Small pipe and fabrication shops weld flanges, stubs and tube joints by hand, and stop every few centimetres to turn the work. They need a bench welding positioner: a powered turntable that tilts, with a self-centring lever chuck, a stand that holds the torch, a control box with a timer, and a foot switch. One welder sets it up alone. The load must stay where it stops, also when the mains fail.

The maker is a light fabrication and machining works that buys in castings. Its gear shop cuts teeth straight through only, and its tumbler takes pieces up to 300 mm.

| Need | Target or limit |
|---|---|
| Volume | 1,000 a year |
| Payload, table flat | 30 kg |
| Payload, table upright | 15 kg, centre up to 150 mm from the table face |
| Rotation | 1 to 12 rpm, both ways, 30 N m |
| Tilt | 0 to 90°, by hand, at most 80 N |
| Work held from outside | 15 to 200 mm diameter |
| Work held in its bore | 90 to 170 mm |
| Passage for purge hose | at least 20 mm |
| Other chucks in use | 120 mm boss, three M8 on a 100 mm circle |
| Welding current | 300 A |
| Torch handles | 20 to 35 mm |
| Torch reach | table rim to 30 mm from centre |
| Footprint, table flat, without foot switch and leads | 600 x 600 mm |
| Height, table flat | 1,000 mm |
| Mass | 50 kg |
| Powered projections passing fixed parts | 25 mm finger gap (ISO 13854) |
| Foot switch | bears 700 N |
| Supply | 230 V AC |

## Design

**1. The loads that size the machine**

- Tilt: 15 kg at 250 mm from the tilt axis is 37 N m. Table, chuck, stand and torch add about 25, so I design for 62 N m. In mid-tilt, work hung 200 mm off centre can raise this to √(62² + 30²) = 69 N m, which the worm must hold too.
- Rotation: 30 N m equals 15 kg hung 200 mm off centre. It must be driven, and held at rest.
- Trunnions: 30 kg of work and about 31 kg of tilting parts weigh 600 N.
- Knocks: 150 N at the top of the torch column, and 150 N on the chuck lever.

**2. A cradle between two side plates**

A single side arm would be more open, but it would carry the 600 N overhung from one bearing. Two plates 330 mm apart share it. The tilt axis is 305 mm above the bench, so the motor can swing underneath: its brake reaches 186 mm from the axis and the tie rods begin at 219 mm.

The plates are 4.76 mm S235 with 19.5 mm flanges bent outward. A flat 8 mm plate would weigh about 45 % more and have under half the sideways stiffness (6,600 against 15,000 mm⁴). The inner faces stay flat for the worm. Each plate is welded to a square-tube foot with two 11 mm bench holes.

**3. Tilt that should hold by itself**

A clamped quadrant is simpler. At 75 mm radius it needs 62 / 0.075 = 830 N of friction, and the load drops when the welder loosens it. I use a single-start worm and a sector of a 60-tooth wheel. The lead angle is 4.8°, which locks at friction coefficients above about 0.08.

- One turn gives 6°. At about 44 % efficiency the wheel needs 62 / 60 / 0.44 = 2.35 N m, or 43 N at the 55 mm grip radius. With bearing friction I expect 50 N, and 50 x 69 / 62 = 56 N at the mid-tilt peak.
- Greased steel can fall below 0.08, so the worm's shaft needs a spring-loaded friction brake. At 69 / 60 = 1.15 N m it holds without help from the teeth, and adds 1.15 / 0.055 = 21 N at the wheel. The limit of 80 N allows it (80 - 56) x 0.055 = 1.3 N m at most. A lining and a spring that stay between the two, worn or greasy, have still to be worked out; the shaft has 53 mm free for them between the rear block and the handwheel.
- The tooth force of 62 / 0.0753 = 820 N pushes the worm rearward, into a needle thrust bearing.
- Without a throat, the teeth touch the worm at a point. The sector is therefore C45 with induction-hardened teeth, and the worm is case-hardened 16MnCr5.
- A 16 mm pin in the sector's window stops both ends of travel.
- The 20 mm trunnions run in phosphor bronze. Even 1.1 kN on one bush is 1,100 / (20 x 20) = 2.8 MPa.

**4. Rotation, and holding at rest**

A worm gearhead would lock by itself, but the motor would lie crosswise. At 40 % efficiency it would give 0.42 x 36 x 0.4 x 4 x 0.96 = 23 N m, short of 30. An inline 36:1 gearhead followed by an 18/72 spur pair does better:

| Item | Needed | Available |
|---|---|---|
| Table torque | 30 N m | 0.42 x 36 x 0.66 x 4 x 0.96 = 38 N m |
| Gearhead output | 30 / (4 x 0.96) = 7.8 N m | 10 N m |
| Top speed | 12 rpm | 1,800 / 36 / 4 = 12.5 rpm |
| Hold, power off | 30 N m | 0.35 x 36 x 4 = 50 N m at the brake; the gearhead's 10 N m allows 40 N m |

This train can be driven backwards, so the gearmotor is bought with a spring-applied brake. The teeth carry 30 / 0.072 = 417 N at rated load.

The hollow spindle runs in two 6008 bearings, 36 mm between centres. Upright work puts 147 x 219.5 / 36 = 0.9 kN on the upper one. The spindle's bore is 25 mm. Bored seats and two spigoted posts set the 90 mm gear centres, so nothing is adjusted at assembly.

**5. Keeping 300 A out of the bearings**

Current through the balls would pit them. A 25 x 50 mm copper-graphite brush bears on an unpainted track under the table, at 300 / 12.5 = 24 A/cm². Two springs press it, and its brass holder stands on phenolic laminate. The spindle isn't insulated from the earthed frame, so the welder's return lead must go on the brush terminal.

**6. The chuck**

A scroll of 10 mm pitch moves three jaws 57 mm. The noses hold 10 to 124 mm. Turned round, the jaws hold about 110 to 220 mm; their teeth are curved on both flanks to allow this. The steps hold bores of 80 to 190 mm. Tightening with 150 N at 192 mm gives 29 N m, which the table brake resists with the table flat. Upright, off-centre work can make it 29 + 30 = 59 N m, over the gearhead's 40, so the instructions must have the chuck tightened flat. The table has a 120 mm register and three M8 holes on a 100 mm circle, so other chucks fit. Clamps are screwed into nine blind M6 holes. With slots, their M10 nuts and washers would turn under the table and pass the brush holder with about 2 mm.

**7. A torch that keeps its place when the table tilts**

A column on the bench would lose its setting at every change of tilt. Mine stands on the cradle and leans with the table, at the price of some tilt load. It is a 28.6 x 1.6 mm tube. With 150 N at its top, 511 mm above the socket's bore, the stress is 76,700 / 866 = 89 MPa and the deflection 2.6 mm. How the cradle's wall bears this at the bracket's screws is to be tested.

The column is 248 mm behind the spindle, so, seen from above, the chuck lever passes its socket with 248 - 20.64 - 202.23 = 25.1 mm. It also runs 12.2 mm above the socket's top, which makes the gap √(25.1² + 12.2²) = 27.9 mm. A sleeve, a swinging arm, a rack with 120 mm of feed and a rolling grip place the torch.

Set low, the holder could trap a finger against the jaws, which stand 68 mm above the table, higher than the lever. The grip, when rolled, reaches 44 mm below the sleeve. A 4 mm pin through the column therefore stops the sleeve 138 mm above the table. That leaves 138 - 44 - 68 = 26 mm, at the cost of the lowest settings. At the pin's height the column's stress is down to 150 x 358 / 866 = 62 MPa, so the tube can spare the holes.

**8. Making a thousand a year**

- Laser-cut and bent sheet: side plates, cradle, covers and box. They need no dies of their own. The 260 mm cradle fits the tumbler; the side plates are brushed.
- Turned: spindle, housings, trunnions, bushes and posts. The spindle's seats are cut in one chucking.
- Investment cast A356: the bodies of torch holder and foot switch, whose hollows and lugs would cost much milling.
- Sand-cast iron: the chuck body. Its ways are milled.
- Bought: gearmotor with brake, bearings, handwheel, power supply, timer, switches, sockets and screws.

**9. Control and cables**

An isolating 110 V supply feeds a drive board that limits the motor to 0.9 A. The pedal runs the table directly or starts the timer, and a relay contact starts the welder. The run input can't be latched by a switch, so nothing starts when the mains return unless the pedal is down. The motor cable hangs in a loop under the cradle. No cable crosses the rotating joint.

**10. Assembly and service**

1. Weld the frame sides, cradle and stand bracket; coat them.
2. Fit spindle housing, bearings, spindle and gear to the cradle.
3. Hang the gearmotor with its plate and pinion on four posts. Fit cover, brush, trunnions and sector.
4. Close the side frames on to the trunnions and tie rods.
5. Raise the worm into mesh, drive the block dowels, and fit the handwheel.
6. Add bracket, table, chuck, column with its pin, and torch holder.
7. Hang and wire the box, set the board, close it, and plug in motor and pedal.

The brush is reached by lifting off the table. With the table upright and the handwheel and cradle cover off, the motor leaves rearward with its plate.

**11. Check against the brief**

| Target | Verdict |
|---|---|
| Volume | processes suit 1,000 a year; not costed |
| Payload | not shown: the sums above give only the loads on bushes and bearings. The strength of cradle, trunnions and frame must be worked out, then tested under load |
| 30 N m | met: 38 available, 40 held |
| 1 to 12 rpm | top 12.5 at the motor's rated speed, only 4 % over, so its tolerance and the board's voltage drop must be checked; steady running at 1 rpm to be tested |
| Tilt 0 to 90°, 80 N | range met; about 50 N upright and 56 N at worst, or from 56 + 21 = 77 N up to 80 N with the worm's brake, to be tested. Holding is missed: greased teeth can slip until that brake is worked out |
| Work sizes | met: 10 to about 220 outside, 80 to 190 in bores |
| Purge passage | met: 25 mm |
| Other chucks | met: 120 mm register and three M8 on 100 mm; a boss higher than the register's 2 mm rests on its floor, as this chuck's does |
| 300 A | to be tested for heating |
| Torch handles | the vees suit 20 to 35 mm; the hinge spring's travel is to be tested |
| Torch reach | about 20 mm from centre on the layout, to be tested |
| Footprint | met: about 525 x 525 mm with the torch over the table |
| Height | met: about 900 mm |
| Mass | 38.9 kg specified; the pieces sum to about 43 kg. Both are within 50; to be weighed |
| Finger gap | open: 27.9 mm at the column socket, 26 at the box, 26 between the torch holder and the jaws, all on nominal sizes. Tolerances can use up the 1 mm to spare at the last two, so the lever must be shortened and the column's pin set higher by their sums; no clamp's nut turns under the table |
| Foot switch | to be tested at 700 N |
| Supply | met: 230 V, 122 W |
| Set up by one welder | not shown: about 43 kg is too much to lift on to the bench alone, and the model has no lifting points for a hoist yet |

Weak spots, of which I accept the first and the last:

- With the table upright the column points forward, 589 mm from the tilt axis, and needs that room. In mid-tilt the torch holder can rise to nearly 1 m.
- There is no emergency button. The power switch stops the table; the reset button does so only in a timed run, and the pedal only when it runs the table directly. A latching emergency button within reach of the work must cut both the drive board's 110 V and the timer's mains. Its contacts must break 1.4 A of direct current, and its place must keep 25 mm from the lever; both have still to be worked out.
- Near the centre the torch must be rolled to reach the joint.

Next:

1. Size and draw the worm's brake and the emergency button; the model below has neither. Shorten the chuck lever, set the column's pin higher and add lifting points.
2. Check their room from 0 to 90° of tilt, and try them under load.
3. Release the model only when both, and the checks and tests left open in sections 7 and 11, have passed.

design.py (build123d, millimetres) builds the pieces and their assembly, and ends with product, the parts list, where each made piece names the folder of its shop programs. Part 1 of 4:

FILE: design.py
"""Bench welding positioner, 30 kg: tilting turntable with lever chuck, torch stand, control box and foot switch."""

from functools import cache
from math import acos, asin, atan, cos, degrees, pi, radians, sin, tan

from build123d import *


# ---------------------------------------------------------------- sizes

EDGE, FINE_EDGE = 0.5, 0.3  # lead-in chamfers, and broken edges where a hand meets them
SHEET, GAUGE, PLATE = 1.21, 3.42, 4.76  # stock thicknesses
PITCH = {3: 0.5, 4: 0.7, 5: 0.8, 6: 1, 8: 1.25}  # ISO coarse threads
CLEAR = {3: 3.4, 4: 4.5, 5: 5.5, 6: 6.6, 8: 9}  # clearance holes
COUNTERSINK = 2.24  # ISO 10642 head, in thread diameters
PILOT_PLAY = 0.04  # comes off a spigot that locates in an H7 hole

AXIS_Z, TILT, TILT_RANGE = 305, 30, 90
TABLE_TURN, HOLDER_TURN, WING_TURNS = -2, -6, (-70, -140, -45)

# Frame
FOOT_X, FOOT_Y, FOOT_LENGTH, MITRE_EDGE = 181.5, -22, 380, 0.2
FOOT_TUBE, FOOT_WALL, FOOT_RADIUS = 41.275, 2.1, 3
BENCH_HOLE, BENCH_SPAN = 11, 330
INNER_X, SIDE_FRONT, SIDE_REAR, SIDE_TOP = 165, -55, 100, 343
OUTER_X = INNER_X + PLATE
FLANGE, FLANGE_TOP, FLANGE_CORNER, BEND_RELIEF = 19.5, 293, 9, 2.5
TIE_D, TIE_Z, TIE_YS = 19.05, 79, (-31, 76)
POST_D, POST_LENGTH = 12.7, 43.5
BOX_POSTS = ((12, 240), (-38, 125), (62, 125))  # y and z on the left plate

# Trunnions and their plain bearings
JOURNAL, RUNNING, SLIP, PRESS, BUSH_PRESS = 20, 0.05, 0.02, 0.03, 0.05
JOURNAL_PLAY = RUNNING + BUSH_PRESS  # a bush's bore closes as it is pressed in
BUSH_D, BUSH_LENGTH, BUSH_COLLAR, BUSH_COLLAR_T = 26, 20, 32, 2
HOUSING_D, HOUSING_T, HOUSING_BOSS, HOUSING_PCD = 70, 7.5, 40, 56
BUSH_X = OUTER_X + HOUSING_T - BUSH_LENGTH
END_PLAY, WASHER_D = {-1: 1, 1: 0.15}, 40  # the right trunnion locates the cradle, the left one floats
WASHER_X = {side: OUTER_X + HOUSING_T + play for side, play in END_PLAY.items()}
TRUNNION_D, TRUNNION_NECK, TRUNNION_PCD, TRUNNION_PILOT = 62, 28, 44, 6
LEFT_FLANGE_T, RIGHT_FLANGE_T, DOWEL = 7, 5, 6

# Tilt worm: single start, right hand, 60 to 1; at 4.8 degrees it locks only with friction above about 0.08, so greased teeth can slip
WORM_MODULE, WORM_PITCH_D, SECTOR_TEETH, WORM_BACKLASH = 2.5, 30, 60, 0.2
PRESSURE_ANGLE = 20
LEAD_ANGLE = degrees(asin(WORM_MODULE / WORM_PITCH_D))
WORM_LEAD = pi * WORM_MODULE / cos(radians(LEAD_ANGLE))
WORM_D, WORM_ROOT = WORM_PITCH_D + 2 * WORM_MODULE, WORM_PITCH_D - 2.5 * WORM_MODULE
WORM_ROOT_FLAT = WORM_LEAD / 2 - 2.5 * WORM_MODULE * tan(radians(PRESSURE_ANGLE))
SECTOR_PITCH_R = SECTOR_TEETH * WORM_LEAD / (2 * pi)
SECTOR_R = SECTOR_PITCH_R + WORM_MODULE
SECTOR_WIDTH, SECTOR_HUB, SECTOR_ARC, SECTOR_SEAT = 30, 64, (168, 294), 7
WINDOW_WIDTH, STOP_R, STOP_D, STOP_LENGTH, STOP_COLLAR, STOP_COLLAR_T = 22, 51, 16, 23, 28, 11  # the pin in the sector's window stops both ends
WORM_HALF, WORM_NECK, WORM_SHANK, THRUST_D, THRUST_T, WORM_FLOAT = 21, 23, 18, 28, 2, 0.2
NEEDLE_D, NEEDLE_T, RACE_T = 35, 2, 2.75  # AXK 2035 between two LS 2035 at the rear, where the tilted load pushes the worm
BLOCK_Y, BLOCK_NOSE, BLOCK_HEIGHT, BLOCK_CORNER, BLOCK_SCREW = 33, 17, 38, 8, (13, 7)
BLOCK_YS = {-1: BLOCK_Y, 1: BLOCK_Y - THRUST_T + NEEDLE_T + 2 * RACE_T}
BLOCK_DOWEL = 12  # length; one a block sets the mesh and the end float
WORM_SHOULDER = BLOCK_Y - BUSH_COLLAR_T - THRUST_T - WORM_FLOAT / 2
WHEEL_Y, WHEEL_HUB, WHEEL_BORE, WHEEL_D = 112, 20, 14, 125  # about 50 N on its grip raise the full load; behind the cradle
WHEEL_KEY = (5, 5, 16, 3)  # DIN 6885 A: width, height, length, depth in the shaft

# Cradle, measured from the tilt axis with the table flat
CRADLE_LEFT, CRADLE_RIGHT, CRADLE_HALF, CRADLE_TOP, CRADLE_BOTTOM = -143, 117, 80, 42, -28
CEILING, END_T = CRADLE_TOP - GAUGE, 7.94
LIP_TOP, COVER_SCREW_Z, COVER_DROP = -9.5, -20, 1.3
COVER_SCREW_XS = (CRADLE_LEFT + END_T / 2, CRADLE_RIGHT - END_T / 2)
BOND_SCREW, TOOTHED_T = (61, -4), 0.5  # x and z on the front wall; its toothed washer
SECTOR_X = CRADLE_RIGHT + RIGHT_FLANGE_T
WORM_X, WORM_Z = SECTOR_X + SECTOR_WIDTH / 2, AXIS_Z - SECTOR_PITCH_R - WORM_PITCH_D / 2

# Spindle in two 6008 bearings
BEARING_BORE, BEARING_D, BEARING_WIDTH, BEARING_SHOULDER = 40, 68, 15, 49
BARREL_D, BARREL_Z0, BARREL_Z1, BARREL_FLANGE, BARREL_FLANGE_T, BARREL_PCD = 80, 23, 74, 110, 9, 94
SPINDLE_BORE, SPINDLE_Z0, SPINDLE_FLANGE, SPINDLE_NOSE, SPINDLE_PCD = 25, -6, 75, 35, 56
TAIL_D, TAIL_Z = 32, -31  # the tail carries the bore through the cover
BEARING_FLOAT = 0.1  # the outer rings slide in H7 seats, and the shoulder between them is this much shorter than the spacer
NUT_PITCH, NUT_D, NUT_T, TAB_T, RELIEF = 1.5, 58, 9, 1.25, (4, 7, 37.6)  # KM8 and MB8; relief from, to, diameter
GEAR_KEY, GEAR_KEY_Z = (6, 6, 14, 3.5), 15
GEAR_SEAT, GEAR_SEAT_Z = (6, 6, 32, 3.5), 6  # runs out through the thread, for the tab washer

# Spur stage, 18 to 72, behind a 36 to 1 gearhead
MODULE, GEAR_TEETH, PINION_TEETH, BACKLASH, GEARHEAD_RATIO = 2, 72, 18, 0.1, 36
GEAR_Z0, GEAR_Z1, GEAR_WEB_Z, GEAR_RECESS, GEAR_HUB = -2, 10, 5, 128, 56
PINION_Z0, PINION_WIDTH, PINION_HUB, PINION_LENGTH, PINION_ANGLE = -3, 14, 30, 24, 173
CENTRES = MODULE * (GEAR_TEETH + PINION_TEETH) / 2
PINION_AT = (CENTRES * cos(radians(PINION_ANGLE)), CENTRES * sin(radians(PINION_ANGLE)))
PINION_KEY, PINION_SCREW_Z = (5, 5, 20, 3), 19
OUTPUT_D, OUTPUT_OFFSET, OUTPUT_BOSS = 15, 18, 34
GEARHEAD, GEARHEAD_LENGTH, GEARHEAD_PCD = 90, 67, 104  # with the motor's flange
MOTOR_D, MOTOR_END, MOTOR_SEAM, MOTOR_RPM = 77, -160, -123, 1800
BRAKE_D, BRAKE_LENGTH, BRAKE_TORQUE, BRAKE_WATTS = 42, 23, 0.35, 6  # on the motor's tail shaft; its springs shut it, its coil opens it
MOTOR_AT = (PINION_AT[0] + OUTPUT_OFFSET, PINION_AT[1])
MOTOR_FACE = CEILING - POST_LENGTH - PLATE
MOTOR_POSTS, PILOT_POSTS = ((-124, 15), (-55, -65)), ((-124, -50), (-55, 65))
POST_SPIGOT = (9, 3)  # on both ends of the pilot posts, which set the centre distance
MOTOR_PLATE = ((-132, -57), (-62, -73), (-45, -73), (-26, -33), (-26, 58), (-45, 73), (-62, 73), (-116, 57), (-132, 22))

# Welding return: a sprung brush under the table
BRUSH_R, BRUSH_ANGLE = 141.5, 155  # on an unbroken track near the table's rim
BRUSH_FACE, BRUSH_CORNER, BRUSH_LENGTH, BRUSH_PLAY = (25, 50), 5, 20, 0.2  # 24 A/cm2 at 300 A
HOLDER_WALL, HOLDER_LENGTH, HOLDER_HEIGHT, HOLDER_FLOOR, TERMINAL_Z = 3, 75, 30, 3.65, 9
SPRING_SEATS, SPRING_SEAT = ((0, -12), (0, 12)), (21, 2)
BRAID_WAY, BRAID_FLOOR, BRAID_T = 15, 17, 2.5  # for two flat braids of 14 x 2.5, one above the other
HOLDER_SCREWS, INSULATOR_SCREWS = ((-9, 38.5), (9, 38.5)), ((27, -16), (27, 12))
INSULATOR_T, INSULATOR_WIDTH = 6.35, 52

# Table
TABLE_D, TABLE_T, TABLE_TOP = 315, 12, 95
TABLE_Z = TABLE_TOP - TABLE_T
CLAMP_RS, CLAMP_ANGLE, CLAMP_HOLE = (70, 92, 114), 30, (6, 6)  # thread and its depth; blind, so that no nut turns under the table
REGISTER, REGISTER_PLAY = 2, 0.1  # the recess that centres the chuck by its boss
RINGS, RING_DEPTH = (160, 210, 270), 0.3  # setting rings
SEAT_D, SEAT_DEPTH = 11, 6.5  # counterbore for an M6 cap screw

# Chuck, measured from the table's face
CHUCK_D, CHUCK_BORE, CHUCK_BOSS, CHUCK_PCD = 200, 80, 120, 100
CHUCK_BACK, CHUCK_FACE, CHUCK_SEAT_D, CHUCK_SEAT_Z = 13, 32, 14, 23.5
GUIDE_WIDTH, GUIDE_SLOPE, GUIDE_TOP = 57, 3, 38
OILER_R, OILER_ANGLE, OILER_D = 79, -60, 8
SCROLL_D, SCROLL_Z0, SCROLL_Z1, RIB_TOP, RECESS_TOP = 180, 10, 18.5, 22.4, 22.5
SCROLL_PITCH, RIB_WIDTH, RIB_R, RIB_ARCS, SCROLL_PLAY = 10, 4.8, 64, 14, 0.1
SCROLL_SCREW_ARCS = range(3, 9)
LEVER_SPAN, LEVER_WIDTH, LEVER_RING, LEVER_ANGLE = 404, 25, 176, 92
LEVER_Z = SCROLL_Z0 - PLATE
SNAP_T, SNAP_ROOT, SNAP_D, SNAP_PLAY = 2, 117, 128, 0.3
SNAP_Z = LEVER_Z - SNAP_PLAY - SNAP_T
JAW_WIDTH, JAW_LENGTH, JAW_STEP, JAW_NOSE_R, JAW_TRAVEL, JAW_PLAY = 19, 83, 33.5, 5, 57, 0.06  # the steps' corners take bores of 80 to 190
JAW_Z0, JAW_LOW, JAW_TOP, JAW_HOLES = 22.7, 46, 68, (49.5, 71.5)
JAW_BEVEL = (0.5, 0.9)  # lets the three noses close to 10 mm
WAY_Z, WAY_HEIGHT, WAY_DEPTH, MOUTH_RUN = 27, 4, 3, 4
TOOTH_Z, TOOTH_T, TOOTH_R = 18.9, 5, 40  # curved on both flanks, so that a jaw can be turned round
MARK_D, MARK_PITCH, WAY_MARK = 1.5, 3, (92, 19)  # one to three dimples pair each jaw with its way; turned round, jaws 2 and 3 change places

# Torch stand, in the cradle's frame
COLUMN_Y, COLUMN_D, COLUMN_WALL, COLUMN_TOP = 248, 28.575, 1.6, 589  # the chuck's lever passes with over 25 for a finger (ISO 13854)
SOCKET_D, SOCKET_BORE, SOCKET_Z0, SOCKET_LENGTH, SOCKET_LIP, SOCKET_DRAIN, SOCKET_SCREWS = 41.275, 28.8, -11, 99, 8, 24, (30, 78)
SOCKET_MOUTH = (35, 10)
STAND_FOOT, STAND_FOOT_Z, STAND_SCREWS = (236, 42), 12, (218, 22)  # screwed on beside the end plates
STAND_FOOT_X, STAND_FACE = (CRADLE_LEFT + CRADLE_RIGHT) / 2, CRADLE_HALF + END_T
CHEEK = ((STAND_FACE, -4), (COLUMN_Y + 23, -1), (COLUMN_Y + 23, 45), (COLUMN_Y - 28, 45), (STAND_FACE, 30))
CLINCH_HOLE = {5: 6.4, 6: 8.7}

# Torch holder, measured from the column at the arm's height
ARM_Z, CLAMP_PLAY, SLIT = 444, 0.05, 2
COLUMN_STOP_Z, COLUMN_PIN = 233, 35  # a pin stops the sleeve here, so that the rolled grip stays over 25 above the jaws (ISO 13854); its length
SLEEVE_D, SLEEVE_HEIGHT, EAR_END, EAR_HALF, EAR_SCREW_X = 40, 44, -33, 9, -26
SWING_AT, SWING_D, SWING_Z0, SWING_Z1, STEM_D, STEM_BORE = (27, -27), 30, 15, 33, 20, (6, 14)  # the hollow tapers
NECK_D, NECK_Z, NECK_END, NECK_THREAD = 15, 24, 35, 20
STEM_TOP, STEM_OFFSET, STEM_COLLAR, STEM_GROOVE = 37, 12, 26, (18, 8.3)
STEM_CLIP_Z = SWING_Z1 + 0.1  # the arm hangs on a circlip above the eye
ARM_D, ARM_LENGTH, ARM_SPIGOT, ARM_X = 19.05, 180, (16, 8.5), -85  # the spigot is knurled
GUIDE_D, GUIDE_LENGTH, GUIDE_SLIT = 28, 62, 6.6
FEED_TRAVEL, FEED_STOP_Z, FEED_STOP_HEAD, FEED_STOP_SEAT, NOTCH_WIDTH = 120, 174, 7, (8, 1.5), 9.5  # a screw behind the arm's tail ends the feed in a notch of the guide
FEED_RANGE = (-ARM_X - GUIDE_LENGTH / 2 - FEED_TRAVEL, -ARM_X - GUIDE_LENGTH / 2)
NOTCH_X = ARM_X + FEED_STOP_Z - FEED_STOP_HEAD / 2 + FEED_RANGE[0]
LUG_X, LUG_Y, LUG_WIDTH, LUG_HALF, FEED_LUG = 23, -20, 14, 11, 19
FEED_MODULE, FEED_TEETH, FEED_WIDTH, FEED_BACKLASH = 1, 17, 6, 0.1
RACK, RACK_TEETH, RACK_BACK = 6.35, 49, 7.65
RACK_LENGTH, RACK_START = RACK_TEETH * pi * FEED_MODULE, -ARM_X - 19.5 * pi * FEED_MODULE
RACK_SCREWS, RACK_SEAT_X, RACK_SEAT_D = (2 * pi, RACK_LENGTH - 5 * pi), -4.6, 6
FEED_Y = -(RACK_BACK + RACK - FEED_MODULE + FEED_MODULE * FEED_TEETH / 2)
FEED_SHAFT, FEED_BAR, FEED_SHAFT_TOP = (5, 6, 8), 7.938, 36  # holes for the lower journal, the pinion's knurled seat and the bright bar
HEAD_D, HEAD_FRONT, HEAD_REAR, HEAD_RIM, HEAD_BOSS, HEAD_REACH = 34, -27, 21, (36, 4), 24, 19
HEAD_LUG_X, HEAD_LUG_D, HEAD_LUG_HALF = -23, 16, 9
PIVOT_D, PIVOT_END, PIVOT_NECK, PIVOT_SPIGOT, CLIP_ROOT, CLIP_T = 20, 25, 27, (16, 20), 19, 1.2  # a knurled steel pin in the grip's neck
GRIP_HALF, GRIP_HEIGHT, GRIP_BACK, GRIP_SPLIT, GRIP_STEP, GRIP_FRONT, GRIP_FORK = 38, 28, -64, -83, -76, -105, -97
VEE, HINGE_PIN, SWING_PIN, PIN_D, FORK = (16, 12), (-29, -86), (29, -73), 4, 6.6
FORK_FLOORS = (-21, 22, 25.5)  # hinge bolt's eye, swing bolt's eye, swing bolt's shank
HINGE_SPRING = (10, 1.2, 27)  # outside, wire, fitted length; its nut is set so that it closes up on the torch

# Control box, measured from its lower front corner on the frame's side
BOX_WIDTH, BOX_DEPTH, BOX_HEIGHT, BOX_Y, BOX_Z = 105, 250, 200, -78, 72  # 25 from the lever of the upright chuck
BOX_LIP, BOX_SCREW_X, BOX_SCREW_YS, HANDLE_YS = 18, -10, (35, 225), (82, 168)
PANEL_LIP, PANEL_SCREW_SPANS = 15, (232, 110)  # both panels return along the cover's left wall and are screwed to it
PANEL_X, PANEL_PITCH, PANEL_ROWS, KNOB_Z, TIMER_Z, TIMER_CUT = -BOX_WIDTH / 2, 31, (169, 135), 96, 40, 45
SOCKETS = ((-30, 72), (-78, 72), (-54, 108))  # motor, pedal, welder's trigger, on the rear wall
GLAND_AT, FUSE_AT, FILTER_AT, FILTER_SPAN = (-78, 28), (-84, 125), (-71, 168), 50
EARTH_STUDS, COVER_STUD = ((-50, 25), (-36, 25)), (-88, 150)  # the cord's, the earth bar's, and one in the cover's floor
EARTH_BAR_AT, EARTH_BAR, EARTH_BAR_SPAN, EARTH_WAYS, EARTH_PITCH = (76, 11), (66, 6.5, 9), 56, 6, 7.5
VENT, VENT_PITCH, VENTS, REAR_VENT_AT, FLOOR_VENT_AT = (24, 3), 8, 6, (-23, 160), (-55, 170)
SUPPLY_AT, SUPPLY_SIZE, SUPPLY_HOLES = (134, 142), (159, 97, 30), (169, 66)
BOARD_AT, BOARD_SIZE, BOARD_HOLES, BOARD_T, STANDOFF = (168, 47), (110, 76), (100, 66), 1.6, 10
TERMINAL_X, TERMINAL_PITCH, CORD_D, WIRE_D, CORE_D = 49, 5.08, 7, 2.3, 1.6  # H05V-K 0.75 mm2 in the box; the pedal cable's cores
TERMINALS = {"J1": (1, -3, 2), "J2": (-1, 0.5, 4), "RV1": (-1, 4, 3), "J4": (1, 2, 2), "J5": (-1, -4, 2)}  # end of the board, first place, poles

# Foot switch, measured from the middle of its heel
PEDAL_AT, PEDAL_TURN = (-389, -162), -3
PEDAL_PLAN = ((20, 0), (30, 60), (31, 120))  # half width and place of heel, waist and toe
SOLE_T, PEDAL_WALL, PEDAL_PIN, PEDAL_STROKE = 3.5, 2, (14, 11), 4
TREADLE_HEEL, TREADLE_TOE, TREADLE_SKIRT, TREAD_PITCH, TREAD_HEIGHT = 19, 39, (112, 23), 4, 0.3
TUB_ENDS, TUB_HEIGHT, TUB_REAR, CORD_Z, TREADLE_T = (6, 110), 15, 26, 13, 2.5
PEDAL_LUG, PEDAL_HOLES, SOLE_END = 7, ((0, -4), (-24, 122), (24, 122)), 129
SWITCH_SIZE, SWITCH_HOLES, SWITCH_NOSE = (10.3, 27.8, 15.9), ((2, 2.8), (-20.2, 13.1)), 4.8  # V-15 case, measured from its plunger and its floor
PLUNGER_Y, SWITCH_Z, SWITCH_RIB, PLUNGER_FREE, PLUNGER_TRAVEL = 72, 4.8, 6, 18.7, 2.2  # it trips at 1.2
BUMPER, BUMPER_GAP = (8, 2), 2.05  # rubber, so that the plunger may bottom
PEDAL_SPRING_AT, PEDAL_SPRING, PEDAL_EARTH = (15, 92), (10, 1.2, 26), (-18.5, 64, 9)

UP, DOWN, LEFT, RIGHT, FRONT, REAR = (0, 0, 1), (0, 0, -1), (-1, 0, 0), (1, 0, 0), (0, -1, 0), (0, 1, 0)
SIDES = (-1, 1)
CUT = Mode.SUBTRACT


# ---------------------------------------------------------------- features

def polar(r, angle):
    return r * cos(radians(angle)), r * sin(radians(angle))


def bolt_circle(d, count, first=0):
    return [polar(d / 2, first + 360 * k / count) for k in range(count)]


def corners(width, height, at=(0, 0)):
    return [(at[0] + u * width / 2, at[1] + v * height / 2) for u in SIDES for v in SIDES]


def block(x0, x1, y0, y1, z0, z1, mode=Mode.ADD):
    with Locations(((x0 + x1) / 2, (y0 + y1) / 2, (z0 + z1) / 2)):
        Box(abs(x1 - x0), abs(y1 - y0), abs(z1 - z0), mode=mode)


def boss(d, length, at=(0, 0, 0), along=UP, mode=Mode.ADD):
    with Locations(Plane(at, z_dir=along)):
        Cylinder(d / 2, length, align=(Align.CENTER, Align.CENTER, Align.MIN), mode=mode)


def outline(points, plane=Plane.XY, radius=0):
    with BuildSketch(plane) as sketch:
        with BuildLine():
            Polyline(*points, close=True)
        make_face()
        if radius:
            fillet(sketch.vertices(), radius)
    return sketch.sketch


def contour(steps, inside=False, edge=EDGE):
    """Radius and height along a stepped face (z0, d1, z1, d2, z2, ...), with a chamfer on each outer corner."""
    zs, rs, way, points = steps[::2], [d / 2 for d in steps[1::2]], -1 if inside else 1, []
    for k, r in enumerate(rs):
        for z, other, up in ((zs[k], k - 1, 1), (zs[k + 1], k + 1, -1)):
            rise = way * (r - rs[other]) if 0 <= other < len(rs) else 9
            points += [(r - way * edge, z), (r, z + up * edge)][::up] if rise > 1.5 * edge else [(r, z)]
    return points


def section(outside, inside=None, edge=EDGE):
    """The half section of a turned piece."""
    bore = contour(inside, True, edge)[::-1] if inside else [(0, outside[-1]), (0, outside[0])]
    return outline(contour(outside, edge=edge) + bore, Plane.XZ)


def plain(at, along, d, depth, **more):
    return dict(at=tuple(at), along=along, d=d, depth=depth, **more)


def tapped(at, along, m, deep, through=False):
    """A tapped hole; a blind one is drilled three pitches deeper than its thread."""
    return plain(at, along, round(m - PITCH[m] + 0.01, 1), deep + 3 * PITCH[m], tap=m, tap_depth=deep + 2 * PITCH[m] * through)


def reamed(at, along, d, depth):
    return plain(at, along, round(d - (0.2 if d < 13 else 0.5), 1 if d < 13 else 0), depth + 2, ream=d)


def drill(holes):
    """Cuts holes with their threads, countersinks and drill points."""
    for h in holes:
        r, depth = h.get("ream", h["d"]) / 2, h["depth"]
        mouth = [(r, 0)]
        if "tap" in h:
            mouth = [(h["tap"] / 2, 0), (h["tap"] / 2, -h["tap_depth"]), (r, -h["tap_depth"])]
        if "countersink" in h:
            mouth = [(h["countersink"] / 2, 0), (r, r - h["countersink"] / 2)]
        side = outline([(0, 0), *mouth, (r, -depth), (0, -depth - r * tan(radians(31)))], Plane.XZ)
        add(Solid.revolve(side.face(), 360, Axis.Z).moved(Plane(h["at"], z_dir=-Vector(h["along"])).location), mode=CUT)


def blend(part, radius, where=lambda point: True):
    """Fillets the inside corners of a casting."""
    def hollow(edge):
        normals = [face.normal_at(edge @ 0.5) for face in part.faces() if any(edge.is_same(other) for other in face.edges())]
        return len(normals) == 2 and normals[0].dot(normals[1]) < 0.95 and part.is_inside(edge @ 0.5 + (normals[0] - normals[1]) * 0.05)
    fillet([edge for edge in part.edges() if where(edge @ 0.5) and hollow(edge)], radius)


def deburred(blank, t, over=0):
    """A piece of sheet of thickness t, with its outline, slots and windows broken on both faces, where an edge is longer than over."""
    with BuildPart() as piece:
        add(blank)
        rim = [face for face in piece.faces() if 2 * face.area < t * face.outer_wire().length]
        cut = {edge for face in rim for edge in face.edges()}
        chamfer([edge for face in piece.faces() if face not in rim for edge in face.edges() if edge in cut and not edge.is_closed and edge.length > over], FINE_EDGE)
    return piece.part


def groove(start, end, root, plane=Plane.XY):
    with BuildSketch(plane.offset(start)) as waist:
        Circle(root / 2 + 5)
        Circle(root / 2, mode=CUT)
    extrude(waist.sketch, amount=end - start, mode=CUT)


def keyseat(key, d, z):
    """A closed seat for a DIN 6885 A key on the +x side of a shaft."""
    width, _, length, depth = key
    with BuildSketch(Plane((d / 2 - depth, 0, z), x_dir=UP, z_dir=RIGHT)) as seat:
        SlotOverall(length, width)
    extrude(seat.sketch, amount=depth + 1, mode=CUT)


def keyway_top(key, d):
    return d / 2 - key[3] + key[1] + 0.3


def tooth_gap(module, teeth, backlash, helix=0):
    """The gap between two involute teeth, centred on +x."""
    pitch = module * teeth / 2 / cos(radians(helix))
    angle = atan(tan(radians(PRESSURE_ANGLE)) / cos(radians(helix)))
    base, root, tip = pitch * cos(angle), pitch - 1.25 * module, pitch + 1.2 * module
    involute = lambda a: tan(a) - a
    half = lambda r: degrees(pi / (2 * teeth) + backlash / (2 * pitch) - involute(angle) + involute(acos(min(base / r, 1))))
    start = max(base, root)
    radii = [start + (tip - start) * (k / 5) ** 1.5 for k in range(6)]
    with BuildSketch() as gap:
        with BuildLine():
            for side in SIDES:
                Spline(*[polar(r, side * half(r)) for r in radii])
                if base > root:
                    Line(polar(root, side * half(base)), polar(base, side * half(base)))
            ThreePointArc(polar(root, -half(root)), (root, 0), polar(root, half(root)))
            Line(polar(tip, -half(tip)), polar(tip, half(tip)))
        make_face()
    return gap.sketch


def spur_teeth(module, teeth, backlash, z0, z1):
    """Cuts all the gaps, with a tooth on +x."""
    gap = Solid.extrude(tooth_gap(module, teeth, backlash).face().moved(Pos(0, 0, z0 - 1)), (0, 0, z1 - z0 + 2))
    with PolarLocations(0, teeth, 180 / teeth):
        add(gap, mode=CUT)


def bend(at, along, length, out, up, t):
    """A right-angle bend of inside radius t. It starts at the sheet's outer face, at, and turns from out to up."""
    plane = Plane(Vector(at) + Vector(up) * 2 * t, x_dir=out, z_dir=Vector(up).cross(Vector(out)))
    with BuildSketch(plane) as quarter:
        Circle(2 * t)
        Circle(t, mode=CUT)
        Rectangle(2 * t, 2 * t, align=(Align.MIN, Align.MIN), mode=Mode.INTERSECT)
    extrude(quarter.sketch, amount=length, dir=along)


# ---------------------------------------------------------------- frame

FOOT_HOLES = [plain((0, s * BENCH_SPAN / 2, 0), UP, BENCH_HOLE, FOOT_WALL + 1) for s in SIDES]


def make_foot():
    half = FOOT_LENGTH / 2
    with BuildPart() as foot:
        with BuildSketch(Plane.XZ):
            with Locations((0, FOOT_TUBE / 2)):
                RectangleRounded(FOOT_TUBE, FOOT_TUBE, FOOT_RADIUS)
                RectangleRounded(FOOT_TUBE - 2 * FOOT_WALL, FOOT_TUBE - 2 * FOOT_WALL, FOOT_RADIUS - FOOT_WALL, mode=CUT)
        extrude(amount=half, both=True)
        mitres = outline([(-half, 0), (half, 0), (half - FOOT_TUBE, FOOT_TUBE), (FOOT_TUBE - half, FOOT_TUBE)], Plane.YZ)
        extrude(mitres, amount=FOOT_TUBE, both=True, mode=Mode.INTERSECT)
        fillet([edge for face in foot.faces() if abs(face.normal_at().Y) > 0.5 for edge in face.edges()], MITRE_EDGE)
        drill(FOOT_HOLES)
    return foot.part


BLOCK_DOWELS = [(s * (BLOCK_YS[s] + BLOCK_SCREW[1]), WORM_Z) for s in SIDES]
BLOCK_SCREWS = [(y, z + v * BLOCK_SCREW[0]) for y, z in BLOCK_DOWELS for v in SIDES]
FRAME_BOND = (75, 192)  # y and z of the earth screw on the right plate
RIGHT_PLATE_HOLES = [
    *[plain((y, z, 0), UP, CLEAR[6], PLATE + 1) for y, z in BLOCK_SCREWS],
    plain((0, AXIS_Z - STOP_R, 0), UP, CLEAR[8], PLATE + 1),
    tapped((*FRAME_BOND, 0), UP, 4, PLATE, True),
]
RIGHT_PLATE_PILOTS = [reamed((y, z, 0), UP, DOWEL, PLATE) for y, z in BLOCK_DOWELS]
LEFT_PLATE_HOLES = [plain((-y, z, 0), UP, CLEAR[6], PLATE + 1) for y, z in BOX_POSTS]


def side_plate(hand, eye, holes):
    """Lies with its inner face on z = 0 and its flanges up; hand is 1 on the right, and eye takes the trunnion's housing."""
    front, rear = SIDE_FRONT + 2 * PLATE, SIDE_REAR - 2 * PLATE
    crown = SIDE_TOP - FLANGE_TOP
    with BuildPart() as plate:
        with BuildSketch():
            with BuildLine():
                start, end = (hand * (front + BEND_RELIEF), FLANGE_TOP), (hand * (front + BEND_RELIEF + crown), SIDE_TOP)
                Polyline(end, (hand * rear, SIDE_TOP), (hand * rear, FOOT_TUBE), (hand * front, FOOT_TUBE), (hand * front, FLANGE_TOP), start)
                RadiusArc(start, end, hand * crown)
            make_face()
            with Locations((0, AXIS_Z)):
                Circle(eye / 2, mode=CUT)
                with PolarLocations(HOUSING_PCD / 2, 4):
                    Circle(CLEAR[6] / 2, mode=CUT)
            with Locations([(hand * y, TIE_Z) for y in TIE_YS]):
                Circle(CLEAR[8] / 2, mode=CUT)
        extrude(amount=PLATE)
        for y, out, top in ((front, -hand, FLANGE_TOP), (rear, hand, SIDE_TOP)):
            bend((hand * y, FOOT_TUBE, 0), REAR, top - FOOT_TUBE, (out, 0, 0), UP, PLATE)
            with BuildSketch(Plane.YZ.offset(hand * y + out * PLATE)) as flange:
                with Locations((FOOT_TUBE, 2 * PLATE)):
                    Rectangle(top - FOOT_TUBE, FLANGE - 2 * PLATE, align=Align.MIN)
                fillet(flange.vertices().group_by(Axis.X)[-1].sort_by(Axis.Y)[-1], FLANGE_CORNER)
            extrude(amount=out * PLATE)
        drill(holes)
    return plate.part


def left_plate_blank():
    return side_plate(-1, HOUSING_BOSS + 0.2, LEFT_PLATE_HOLES)


def right_plate_blank():
    return side_plate(1, HOUSING_BOSS, RIGHT_PLATE_HOLES + RIGHT_PLATE_PILOTS)


def make_left_plate():
    return deburred(left_plate_blank(), PLATE)


def make_right_plate():
    return deburred(right_plate_blank(), PLATE)


TIE_ROD = (0, TIE_D, 2 * INNER_X)
TIE_ROD_HOLES = [tapped((0, 0, 0), UP, 8, 18), tapped((0, 0, 2 * INNER_X), DOWN, 8, 18)]
POST = (0, POST_D, POST_LENGTH)
POST_HOLES = [tapped((0, 0, 0), UP, 6, 13), tapped((0, 0, POST_LENGTH), DOWN, 6, 13)]
PILOT_POST = (-POST_SPIGOT[1], POST_SPIGOT[0] - PILOT_PLAY, *POST, POST_SPIGOT[0] - PILOT_PLAY, POST_LENGTH + POST_SPIGOT[1])
PILOT_POST_HOLES = [tapped((0, 0, PILOT_POST[0]), UP, 6, 13), tapped((0, 0, PILOT_POST[-1]), DOWN, 6, 13)]


def make_tie_rod():
    with BuildPart() as rod:
        revolve(section(TIE_ROD), Axis.Z)
        drill(TIE_ROD_HOLES)
    return rod.part


def make_post():
    with BuildPart() as post:
        revolve(section(POST), Axis.Z)
        drill(POST_HOLES)
    return post.part


def make_pilot_post():
    with BuildPart() as post:
        revolve(section(PILOT_POST, edge=FINE_EDGE), Axis.Z)
        drill(PILOT_POST_HOLES)
    return post.part


HOUSING = (HOUSING_T - BUSH_LENGTH, HOUSING_BOSS - PILOT_PLAY, 0, HOUSING_D, HOUSING_T), (HOUSING_T - BUSH_LENGTH, BUSH_D, HOUSING_T)
HOUSING_HOLES = [tapped((*p, 0), UP, 6, HOUSING_T, True) for p in bolt_circle(HOUSING_PCD, 4)]
BUSH = (-BUSH_COLLAR_T, BUSH_COLLAR, 0, BUSH_D + BUSH_PRESS, BUSH_LENGTH), (-BUSH_COLLAR_T, JOURNAL, BUSH_LENGTH)


def make_trunnion_housing():
    with BuildPart() as housing:
        revolve(section(*HOUSING), Axis.Z)
        drill(HOUSING_HOLES)
    return housing.part


def make_bush():
    with BuildPart() as bush:
        revolve(section(*BUSH), Axis.Z)
    return bush.part


def make_end_washer():
    with BuildPart() as washer:
        with BuildSketch():
            Circle(WASHER_D / 2)
            Circle(CLEAR[6] / 2, mode=CUT)
        extrude(amount=GAUGE)
    return washer.part


# ---------------------------------------------------------------- tilt drive

def trunnion_steps(side, face, flange):
    shoulder = BUSH_X - BUSH_COLLAR_T - END_PLAY[side] - face
    return -TRUNNION_PILOT, JOURNAL - SLIP, 0, TRUNNION_D, flange, TRUNNION_NECK - SLIP, shoulder, JOURNAL - JOURNAL_PLAY, WASHER_X[side] - face


TRUNNION_SCREWS, DOWEL_AT = bolt_circle(TRUNNION_PCD, 4, 45), (TRUNNION_PCD / 2, 0)
LEFT_TRUNNION, RIGHT_TRUNNION = trunnion_steps(-1, -CRADLE_LEFT, LEFT_FLANGE_T), trunnion_steps(1, CRADLE_RIGHT, RIGHT_FLANGE_T)
LEFT_TRUNNION_END, RIGHT_TRUNNION_END = (tapped((0, 0, steps[-1]), DOWN, 6, 12) for steps in (LEFT_TRUNNION, RIGHT_TRUNNION))
LEFT_TRUNNION_HOLES = [plain((*p, LEFT_FLANGE_T), DOWN, CLEAR[6], LEFT_FLANGE_T + 1, countersink=6 * COUNTERSINK) for p in TRUNNION_SCREWS]
RIGHT_TRUNNION_HOLES = [*[plain((*p, 0), UP, CLEAR[6], RIGHT_FLANGE_T + 1) for p in TRUNNION_SCREWS], reamed((*DOWEL_AT, 0), UP, DOWEL, RIGHT_FLANGE_T)]


def make_left_trunnion():
    with BuildPart() as trunnion:
        revolve(section(LEFT_TRUNNION), Axis.Z)
        drill([LEFT_TRUNNION_END, *LEFT_TRUNNION_HOLES])
    return trunnion.part


def make_right_trunnion():
    with BuildPart() as trunnion:
        revolve(section(RIGHT_TRUNNION), Axis.Z)
        drill([RIGHT_TRUNNION_END, *RIGHT_TRUNNION_HOLES])
    return trunnion.part


def sector_outline(more=0):
    """The rim's arc, and two flanks that run into the hub."""
    lean = degrees(acos(SECTOR_HUB / 2 / SECTOR_R))
    first, last = SECTOR_ARC
    rim, hub = SECTOR_R + more, SECTOR_HUB / 2 + more
    with BuildSketch() as plan:
        with BuildLine():
            ends = [tuple(Vector(polar(SECTOR_R, a)) + Vector(polar(more, a + s * lean))) for a, s in ((first, -1), (last, 1))]
            if more:
                for end, a in zip(ends, SECTOR_ARC):
                    RadiusArc(end, polar(rim, a), -more if a == first else more)
            CenterArc((0, 0), rim, first, last - first)
            Line(ends[1], polar(hub, last + lean))
            CenterArc((0, 0), hub, last + lean, 360 + first - last - 2 * lean)
            Line(polar(hub, first - lean), ends[0])
        make_face()
    return plan.sketch


def sector_window(less=0):
    """The stop pin meets its ends with the table flat and upright."""
    short = 2 * degrees(asin((WINDOW_WIDTH - STOP_D) / 4 / STOP_R))
    with BuildSketch() as window:
        SlotArc(Edge.make_circle(STOP_R, start_angle=270 - TILT_RANGE + short, end_angle=270 - short), WINDOW_WIDTH - 2 * less)
    return window.sketch


def make_sector():
    """Its teeth are hobbed straight through, without a throat, and hardened to bear the worm on a point"""
    twist = degrees((SECTOR_WIDTH / 2 + 1) * tan(radians(LEAD_ANGLE)) / SECTOR_PITCH_R)
    gap = tooth_gap(WORM_MODULE, SECTOR_TEETH, WORM_BACKLASH, LEAD_ANGLE).wire()
    helical = Solid.make_loft([gap.moved(Pos(0, 0, -1) * Rot(0, 0, -twist)), gap.moved(Pos(0, 0, SECTOR_WIDTH + 1) * Rot(0, 0, twist))], ruled=True)
    span = SECTOR_ARC[1] - SECTOR_ARC[0]
    with BuildPart() as sector:
        extrude(sector_outline(), amount=SECTOR_WIDTH)
        extrude(sector_window(), amount=SECTOR_WIDTH, mode=CUT)
        with PolarLocations(0, span * SECTOR_TEETH // 360 + 1, SECTOR_ARC[0], span, endpoint=True):
            add(helical, mode=CUT)
        boss(TRUNNION_NECK, SECTOR_WIDTH, mode=CUT)
        boss(DOWEL, SECTOR_WIDTH, (*DOWEL_AT, 0), mode=CUT)
        with Locations([(*p, SECTOR_WIDTH) for p in TRUNNION_SCREWS]):
            CounterBoreHole(CLEAR[6] / 2, SEAT_D / 2, SECTOR_SEAT)
    return sector.part


STOP_PIN, STOP_PIN_HOLE = (0, STOP_COLLAR, STOP_COLLAR_T, STOP_D, STOP_LENGTH), tapped((0, 0, 0), UP, 8, 13)


def make_stop_pin():
    with BuildPart() as pin:
        revolve(section(STOP_PIN), Axis.Z)
        drill([STOP_PIN_HOLE])
    return pin.part


WORM_FRONT, WORM_END = -BLOCK_Y - BUSH_LENGTH, WHEEL_Y + WHEEL_HUB - 1
WORM = (WORM_FRONT, JOURNAL - JOURNAL_PLAY, -WORM_SHOULDER, WORM_NECK, -WORM_HALF, WORM_D, WORM_HALF, WORM_NECK, WORM_SHOULDER,
        JOURNAL - JOURNAL_PLAY, BLOCK_YS[1] + BUSH_LENGTH + 2, WORM_SHANK, WHEEL_Y, WHEEL_BORE - SLIP, WORM_END)
WORM_END_HOLE, WHEEL_KEY_Y, CENTRE_HOLE = tapped((0, 0, WORM_END), DOWN, 5, 10), WHEEL_Y + 9.5, 5


def make_worm():
    flank = (WORM_D + 1 - WORM_ROOT) / 2 * tan(radians(PRESSURE_ANGLE))
    low, high, half = WORM_ROOT / 2, WORM_D / 2 + 0.5, WORM_ROOT_FLAT / 2
    groove = outline([(low, -half), (high, -half - flank), (high, half + flank), (low, half)], Plane.XZ).face()
    turn = Solid.sweep(groove, Wire([Edge.make_helix(WORM_LEAD, WORM_LEAD, WORM_PITCH_D / 2)]), is_frenet=True)
    with BuildPart() as worm:
        revolve(section(WORM), Axis.Z)
        for k in range(-4, 4):
            add(turn.moved(Pos(0, 0, k * WORM_LEAD)), mode=CUT)
        with Locations((0, 0, WORM_FRONT)):
            Cone(CENTRE_HOLE / 2, 0, CENTRE_HOLE / 2 / tan(radians(30)), align=(Align.CENTER, Align.CENTER, Align.MIN), mode=CUT)
        drill([WORM_END_HOLE])
        keyseat(WHEEL_KEY, WHEEL_BORE, WHEEL_KEY_Y)
    return worm.part


BLOCK_FOOT = INNER_X - WORM_X
BLOCK_OUTLINE = [(BLOCK_FOOT, -BLOCK_HEIGHT / 2), (BLOCK_FOOT, BLOCK_HEIGHT / 2), (BLOCK_CORNER - BLOCK_NOSE, BLOCK_HEIGHT / 2), (-BLOCK_NOSE, BLOCK_HEIGHT / 2 - BLOCK_CORNER),
                 (-BLOCK_NOSE, BLOCK_CORNER - BLOCK_HEIGHT / 2), (BLOCK_CORNER - BLOCK_NOSE, -BLOCK_HEIGHT / 2)]
BLOCK_HOLES = [
    *[tapped((BLOCK_FOOT, s * BLOCK_SCREW[0], BLOCK_SCREW[1]), LEFT, 6, 10) for s in SIDES],
    reamed((BLOCK_FOOT, 0, BLOCK_SCREW[1]), LEFT, DOWEL, 8),
]


def make_worm_block():
    with BuildPart() as bearing:
        extrude(outline(BLOCK_OUTLINE), amount=BUSH_LENGTH, dir=UP)
        boss(BUSH_D, BUSH_LENGTH, mode=CUT)
        chamfer(bearing.edges().filter_by(GeomType.CIRCLE).sort_by(Axis.Z)[0], EDGE)
        drill(BLOCK_HOLES)
    return bearing.part


# ---------------------------------------------------------------- cradle

BARREL_SCREWS = bolt_circle(BARREL_PCD, 4, 45)
STAND_HOLES = corners(*STAND_SCREWS, (STAND_FOOT_X, STAND_FOOT_Z))
COVER_SCREWS = [(x, s) for x in COVER_SCREW_XS for s in SIDES]
BRUSH_PLACE = Pos(*polar(BRUSH_R, BRUSH_ANGLE), CRADLE_TOP) * Rot(0, 0, BRUSH_ANGLE - 180)
CRADLE_HOLES = [
    *[plain((x, s * CRADLE_HALF, COVER_SCREW_Z), (0, -s, 0), CLEAR[3], GAUGE + 1) for x, s in COVER_SCREWS],
    *[plain((x, CRADLE_HALF, z), FRONT, CLINCH_HOLE[6], GAUGE + 1) for x, z in STAND_HOLES],
    *[plain((BRUSH_PLACE * Pos(*p)).position, DOWN, CLINCH_HOLE[5], GAUGE + 1) for p in INSULATOR_SCREWS],
]
CRADLE_PILOTS = [reamed((*p, CRADLE_TOP), DOWN, POST_SPIGOT[0], GAUGE) for p in PILOT_POSTS]


def make_cradle():
    flat = CRADLE_HALF - 2 * GAUGE
    with BuildPart() as cradle:
        block(CRADLE_LEFT, CRADLE_RIGHT, -flat, flat, CEILING, CRADLE_TOP)
        for s in SIDES:
            bend((CRADLE_LEFT, s * flat, CRADLE_TOP), RIGHT, CRADLE_RIGHT - CRADLE_LEFT, (0, s, 0), DOWN, GAUGE)
            block(CRADLE_LEFT, CRADLE_RIGHT, s * (CRADLE_HALF - GAUGE), s * CRADLE_HALF, CRADLE_BOTTOM, CRADLE_TOP - 2 * GAUGE)
        boss(BARREL_D, GAUGE, (0, 0, CEILING), mode=CUT)
        for p in (*BARREL_SCREWS, *MOTOR_POSTS):
            boss(CLEAR[6], GAUGE, (*p, CEILING), mode=CUT)
        boss(CLEAR[4], GAUGE, (BOND_SCREW[0], -CRADLE_HALF, BOND_SCREW[1]), REAR, CUT)
        drill(CRADLE_HOLES + CRADLE_PILOTS)
    return cradle.part


END_HALF = CRADLE_HALF - GAUGE
END_PLATE_HOLES = [
    reamed((0, 0, END_T), DOWN, JOURNAL, END_T) | {"d": JOURNAL - 0.5},
    reamed((*DOWEL_AT, END_T), DOWN, DOWEL, END_T),
    *[tapped((*p, END_T), DOWN, 6, END_T, True) for p in TRUNNION_SCREWS],
    *[tapped((s * END_HALF, COVER_SCREW_Z, END_T / 2), (-s, 0, 0), 3, 7) for s in SIDES],
]


def make_end_plate():
    with BuildPart() as plate:
        with BuildSketch() as plan:
            with Locations((0, CRADLE_BOTTOM)):
                Rectangle(2 * END_HALF, CEILING - CRADLE_BOTTOM, align=(Align.CENTER, Align.MIN))
            fillet(plan.vertices().group_by(Axis.Y)[-1], GAUGE + 0.5)
        extrude(amount=END_T)
        drill(END_PLATE_HOLES)
    return plate.part


COVER_FLOOR = CRADLE_BOTTOM - COVER_DROP - SHEET
GROMMET_AT, GROMMET_HOLE = (45, 30), 9.5  # the earth lead leaves here


def cradle_cover_blank():
    flat = CRADLE_HALF - SHEET
    with BuildPart() as cover:
        with BuildSketch(Plane.XY.offset(COVER_FLOOR)):
            with Locations((CRADLE_LEFT, 0)):
                Rectangle(CRADLE_RIGHT - CRADLE_LEFT, 2 * flat, align=(Align.MIN, Align.CENTER))
            with Locations(MOTOR_AT):
                RectangleRounded(GEARHEAD + 2, GEARHEAD + 2, 4, mode=CUT)
            Circle(TAIL_D / 2 + 1.5, mode=CUT)
            with Locations(GROMMET_AT):
                Circle(GROMMET_HOLE / 2, mode=CUT)
        extrude(amount=SHEET)
        for s in SIDES:
            bend((CRADLE_LEFT, s * flat, COVER_FLOOR), RIGHT, CRADLE_RIGHT - CRADLE_LEFT, (0, s, 0), UP, SHEET)
            block(CRADLE_LEFT, CRADLE_RIGHT, s * CRADLE_HALF, s * (CRADLE_HALF + SHEET), COVER_FLOOR + 2 * SHEET, LIP_TOP)
        for x, s in COVER_SCREWS:
            boss(CLEAR[3], SHEET, (x, s * CRADLE_HALF, COVER_SCREW_Z), (0, s, 0), CUT)
    return cover.part


def make_cradle_cover():
    return deburred(cradle_cover_blank(), SHEET)


# ---------------------------------------------------------------- rotation drive

BARREL = ((BARREL_Z0, BARREL_D - PILOT_PLAY, CRADLE_TOP, BARREL_FLANGE, CRADLE_TOP + BARREL_FLANGE_T, BARREL_D, BARREL_Z1),
          (BARREL_Z0, BEARING_D, BARREL_Z0 + BEARING_WIDTH + BEARING_FLOAT, BEARING_D - 6, BARREL_Z1 - BEARING_WIDTH, BEARING_D, BARREL_Z1))
BARREL_HOLES = [tapped((*p, CRADLE_TOP), UP, 6, BARREL_FLANGE_T, True) for p in BARREL_SCREWS]
SPACER_LENGTH = BARREL_Z1 - BARREL_Z0 - 2 * BEARING_WIDTH
SPACER = (0, BEARING_SHOULDER, SPACER_LENGTH), (0, BEARING_BORE + 0.2, SPACER_LENGTH)
NOSE_TOP = TABLE_TOP - REGISTER - 0.5
SPINDLE = ((TAIL_Z, TAIL_D, SPINDLE_Z0, BEARING_BORE - SLIP, BARREL_Z0, BEARING_BORE + 0.01, BARREL_Z1,  # k5 seat
            BEARING_SHOULDER, BARREL_Z1 + 2, SPINDLE_FLANGE, TABLE_Z, SPINDLE_NOSE - SLIP, NOSE_TOP), (TAIL_Z, SPINDLE_BORE, NOSE_TOP))
TABLE_SCREWS = bolt_circle(SPINDLE_PCD, 4, 45)

SPINDLE_HOLES = [tapped((*p, TABLE_Z), DOWN, 6, TABLE_Z - BARREL_Z1 - 2, True) for p in TABLE_SCREWS]
GEAR = ((GEAR_Z0, MODULE * (GEAR_TEETH + 2), GEAR_Z1, GEAR_HUB, BARREL_Z0 - 3, BEARING_SHOULDER, BARREL_Z0), (GEAR_Z0, GEAR_RECESS, GEAR_WEB_Z, BEARING_BORE, BARREL_Z0))
PINION = (0, MODULE * (PINION_TEETH + 2), PINION_WIDTH, PINION_HUB, PINION_LENGTH), (0, OUTPUT_D, PINION_LENGTH)
PINION_HOLES = [tapped((PINION_HUB / 2, 0, PINION_SCREW_Z), LEFT, 5, 6, True)]
GEARHEAD_SCREWS = bolt_circle(GEARHEAD_PCD, 4, 45)
MOTOR_PLATE_HOLES = [plain((MOTOR_AT[0] + x, MOTOR_AT[1] + y, PLATE), DOWN, CLEAR[6], PLATE + 1, countersink=6 * COUNTERSINK) for x, y in GEARHEAD_SCREWS]
MOTOR_PLATE_PILOTS = [reamed((*p, PLATE), DOWN, POST_SPIGOT[0], PLATE) for p in PILOT_POSTS]


def make_spindle_housing():
    with BuildPart() as housing:
        revolve(section(*BARREL), Axis.Z)
        drill(BARREL_HOLES)
    return housing.part


def make_bearing_spacer():
    with BuildPart() as spacer:
        revolve(section(*SPACER), Axis.Z)
    return spacer.part


def make_spindle():
    with BuildPart() as spindle:
        revolve(section(*SPINDLE), Axis.Z)
        groove(*RELIEF)
        keyseat(GEAR_SEAT, BEARING_BORE, GEAR_SEAT_Z)
        drill(SPINDLE_HOLES)
    return spindle.part


def make_gear():
    with BuildPart() as gear:
        revolve(section(*GEAR), Axis.Z)
        spur_teeth(MODULE, GEAR_TEETH, BACKLASH, GEAR_Z0, GEAR_Z1)
        block(0, keyway_top(GEAR_KEY, BEARING_BORE), -GEAR_KEY[0] / 2, GEAR_KEY[0] / 2, GEAR_WEB_Z, BARREL_Z0, CUT)
    return gear.part


def make_pinion():
    with BuildPart() as pinion:
        revolve(section(*PINION), Axis.Z)
        spur_teeth(MODULE, PINION_TEETH, BACKLASH, 0, PINION_WIDTH)
        block(0, keyway_top(PINION_KEY, OUTPUT_D), -PINION_KEY[0] / 2, PINION_KEY[0] / 2, 0, PINION_LENGTH, CUT)
        drill(PINION_HOLES)
    return pinion.part


def make_motor_plate():
    with BuildPart() as plate:
        extrude(outline(MOTOR_PLATE, radius=5), amount=PLATE, dir=UP)
        boss(OUTPUT_BOSS, PLATE, (*PINION_AT, 0), mode=CUT)
        boss(NUT_D + 4, PLATE, mode=CUT)  # clears the locknut
        for p in MOTOR_POSTS:
            boss(CLEAR[6], PLATE, (*p, 0), mode=CUT)
        drill(MOTOR_PLATE_HOLES + MOTOR_PLATE_PILOTS)
    return plate.part


HOLDER_WIDTH, HOLDER_BACK = BRUSH_FACE[0] + 2 * HOLDER_WALL, BRUSH_FACE[1] / 2 + HOLDER_WALL
HOLDER_END, POCKET_FLOOR = HOLDER_LENGTH - HOLDER_BACK, HOLDER_FLOOR + SPRING_SEAT[1]
BRUSH_HOLDER_HOLES = [tapped((0, HOLDER_END, TERMINAL_Z), FRONT, 8, 14.5), *[tapped((*p, 0), UP, 5, 8) for p in HOLDER_SCREWS]]
BRUSH_SPRING = (20, 1.6, TABLE_Z - BRUSH_LENGTH - CRADLE_TOP - INSULATOR_T - HOLDER_FLOOR)


def holder_plan():
    with BuildSketch() as plan:
        with Locations((0, -HOLDER_BACK)):
            RectangleRounded(HOLDER_WIDTH, HOLDER_LENGTH, 3, align=(Align.CENTER, Align.MIN))
    return plan.sketch


def brush_plan(play=0):
    with BuildSketch() as plan:
        RectangleRounded(*(size + play for size in BRUSH_FACE), BRUSH_CORNER + play / 2)
    return plan.sketch


def make_brush_holder():
    with BuildPart() as holder:
        extrude(holder_plan(), amount=HOLDER_HEIGHT)
        extrude(brush_plan(BRUSH_PLAY).moved(Pos(0, 0, POCKET_FLOOR)), amount=HOLDER_HEIGHT, mode=CUT)
        for p in SPRING_SEATS:
            boss(*SPRING_SEAT, (*p, HOLDER_FLOOR), mode=CUT)
        block(-BRAID_WAY / 2, BRAID_WAY / 2, 0, HOLDER_END, BRAID_FLOOR, HOLDER_HEIGHT, CUT)
        drill(BRUSH_HOLDER_HOLES)
    return holder.part


def make_insulator():
    with BuildPart() as pad:
        with BuildSketch():
            with Locations((-HOLDER_WIDTH / 2, -HOLDER_BACK)):
                RectangleRounded(INSULATOR_WIDTH, HOLDER_LENGTH, 3, align=Align.MIN)
            with Locations(*HOLDER_SCREWS, *INSULATOR_SCREWS):
                Circle(CLEAR[5] / 2, mode=CUT)
        extrude(amount=INSULATOR_T)
    return pad.part


def coil_spring(outside, wire, length):
    with BuildPart() as spring:
        with BuildSketch():
            Circle(outside / 2)
            Circle(outside / 2 - wire, mode=CUT)
        extrude(amount=length)
    return spring.part


def make_brush_spring():
    return coil_spring(*BRUSH_SPRING)


TABLE = (0, TABLE_D, TABLE_T), (0, SPINDLE_NOSE, TABLE_T - REGISTER, CHUCK_BOSS, TABLE_T)
CHUCK_BOLTS = bolt_circle(CHUCK_PCD, 3, 60)
TABLE_HOLES = [
    *[tapped((*p, TABLE_T - REGISTER), DOWN, 8, TABLE_T - REGISTER, True) for p in CHUCK_BOLTS],
    *[tapped((*p, TABLE_T), DOWN, *CLAMP_HOLE) for r in CLAMP_RS for p in bolt_circle(2 * r, 3, CLAMP_ANGLE)],
]


def make_table():
    with BuildPart() as table:
        revolve(section(*TABLE), Axis.Z)
        for d in RINGS:
            revolve(outline([(d / 2 - RING_DEPTH, TABLE_T), (d / 2, TABLE_T - RING_DEPTH), (d / 2 + RING_DEPTH, TABLE_T)], Plane.XZ), Axis.Z, mode=CUT)
        with Locations([(*p, TABLE_T) for p in TABLE_SCREWS]):
            CounterBoreHole(CLEAR[6] / 2, SEAT_D / 2, SEAT_DEPTH)
        drill(TABLE_HOLES)
    return table.part


# ---------------------------------------------------------------- chuck

RECESS_D, HUB_D = SCROLL_D + 1, CHUCK_BOSS - REGISTER_PLAY
JAW_ANGLES = (0, 120, 240)


def marks(number, at, angle=0):
    """A row of dimples across a jaw or its way."""
    return [tuple(Vector(at[0], at[1] + MARK_PITCH * (k - (number - 1) / 2)).rotate(Axis.Z, angle))[:2] for k in range(number)]


def dimples(places, z):
    with Locations([(*p, z) for p in places]):
        Cone(0, MARK_D / 2, MARK_D / 2, align=(Align.CENTER, Align.CENTER, Align.MAX), mode=CUT)


WAY_MARKS = [p for number, angle in enumerate(JAW_ANGLES, 1) for p in marks(number, WAY_MARK, angle)]
JAW_MARK = (sum(JAW_HOLES) / 2, 0)


def guideways(top):
    """Three raised bands with sloping flanks across the chuck's face."""
    foot = GUIDE_WIDTH / 2 + GUIDE_SLOPE
    crest = foot - GUIDE_SLOPE * (top - CHUCK_FACE) / (GUIDE_TOP - CHUCK_FACE)
    band = outline([(-foot, CHUCK_FACE), (foot, CHUCK_FACE), (crest, top), (-crest, top)], Plane.YZ)
    with PolarLocations(0, 3):
        add(Solid.extrude(band.face(), (CHUCK_D / 2 + 10, 0, 0)))


def way_mouth(half):
    """One flank of a way where it opens at the rim, from outside inward: a lead-in for the jaw."""
    x = (CHUCK_D ** 2 / 4 - half ** 2) ** 0.5 - EDGE
    return [(x + MOUTH_RUN, half + MOUTH_RUN), (x, half)]


def make_chuck_body():
    half, gap = (JAW_WIDTH + JAW_PLAY) / 2, JAW_PLAY / 2
    way = [(half, SCROLL_Z1), (half, WAY_Z + gap), (half - WAY_DEPTH, WAY_Z + gap), (half - WAY_DEPTH, WAY_Z + WAY_HEIGHT - gap), (half, WAY_Z + WAY_HEIGHT - gap),
           (half, GUIDE_TOP - EDGE), (half + EDGE, GUIDE_TOP)]
    slot = outline(way + [(-y, z) for y, z in reversed(way)], Plane.YZ)
    with BuildPart() as body:
        boss(CHUCK_D, CHUCK_FACE + REGISTER, (0, 0, -REGISTER))
        guideways(GUIDE_TOP)
        r, hub, rim = CHUCK_BORE / 2, HUB_D / 2, CHUCK_D / 2
        turned = [(r + EDGE, -REGISTER), (hub - EDGE, -REGISTER), (hub, EDGE - REGISTER), (hub, SNAP_Z), (SNAP_ROOT / 2, SNAP_Z), (SNAP_ROOT / 2, SNAP_Z + SNAP_T + 0.1), (hub, SNAP_Z + SNAP_T + 0.1),
                  (hub, RECESS_TOP), (RECESS_D / 2, RECESS_TOP), (RECESS_D / 2, CHUCK_BACK), (rim - EDGE, CHUCK_BACK), (rim, CHUCK_BACK + EDGE),
                  (rim, GUIDE_TOP - EDGE), (rim - EDGE, GUIDE_TOP), (r + EDGE, GUIDE_TOP), (r, GUIDE_TOP - EDGE), (r, EDGE - REGISTER)]
        revolve(outline(turned, Plane.XZ), Axis.Z, mode=Mode.INTERSECT)
        chamfer(body.edges().filter_by(GeomType.CIRCLE).filter_by_position(Axis.Z, CHUCK_FACE - EDGE, CHUCK_FACE + EDGE).group_by(SortBy.RADIUS)[-1], EDGE)
        with PolarLocations(0, 3):
            add(Solid.extrude(slot.face(), (rim + 1, 0, 0)), mode=CUT)
        for y, z0, z1 in ((half, SCROLL_Z1, WAY_Z + gap), (half - WAY_DEPTH, WAY_Z, WAY_Z + WAY_HEIGHT), (half, WAY_Z + WAY_HEIGHT - gap, GUIDE_TOP)):
            mouth = outline(way_mouth(y) + [(u, -v) for u, v in reversed(way_mouth(y))], Plane.XY.offset(z0))
            with PolarLocations(0, 3):
                add(Solid.extrude(mouth.face(), (0, 0, z1 - z0)), mode=CUT)
        with Locations([(*p, CHUCK_FACE) for p in CHUCK_BOLTS]):
            CounterBoreHole(CLEAR[8] / 2, CHUCK_SEAT_D / 2, CHUCK_FACE - CHUCK_SEAT_Z)
            Cone(CHUCK_SEAT_D / 2, CHUCK_SEAT_D / 2 + EDGE, EDGE, align=(Align.CENTER, Align.CENTER, Align.MAX), mode=CUT)
        boss(OILER_D, CHUCK_FACE - RECESS_TOP, (*polar(OILER_R, OILER_ANGLE), RECESS_TOP), mode=CUT)
        dimples(WAY_MARKS, GUIDE_TOP)
    return body.part
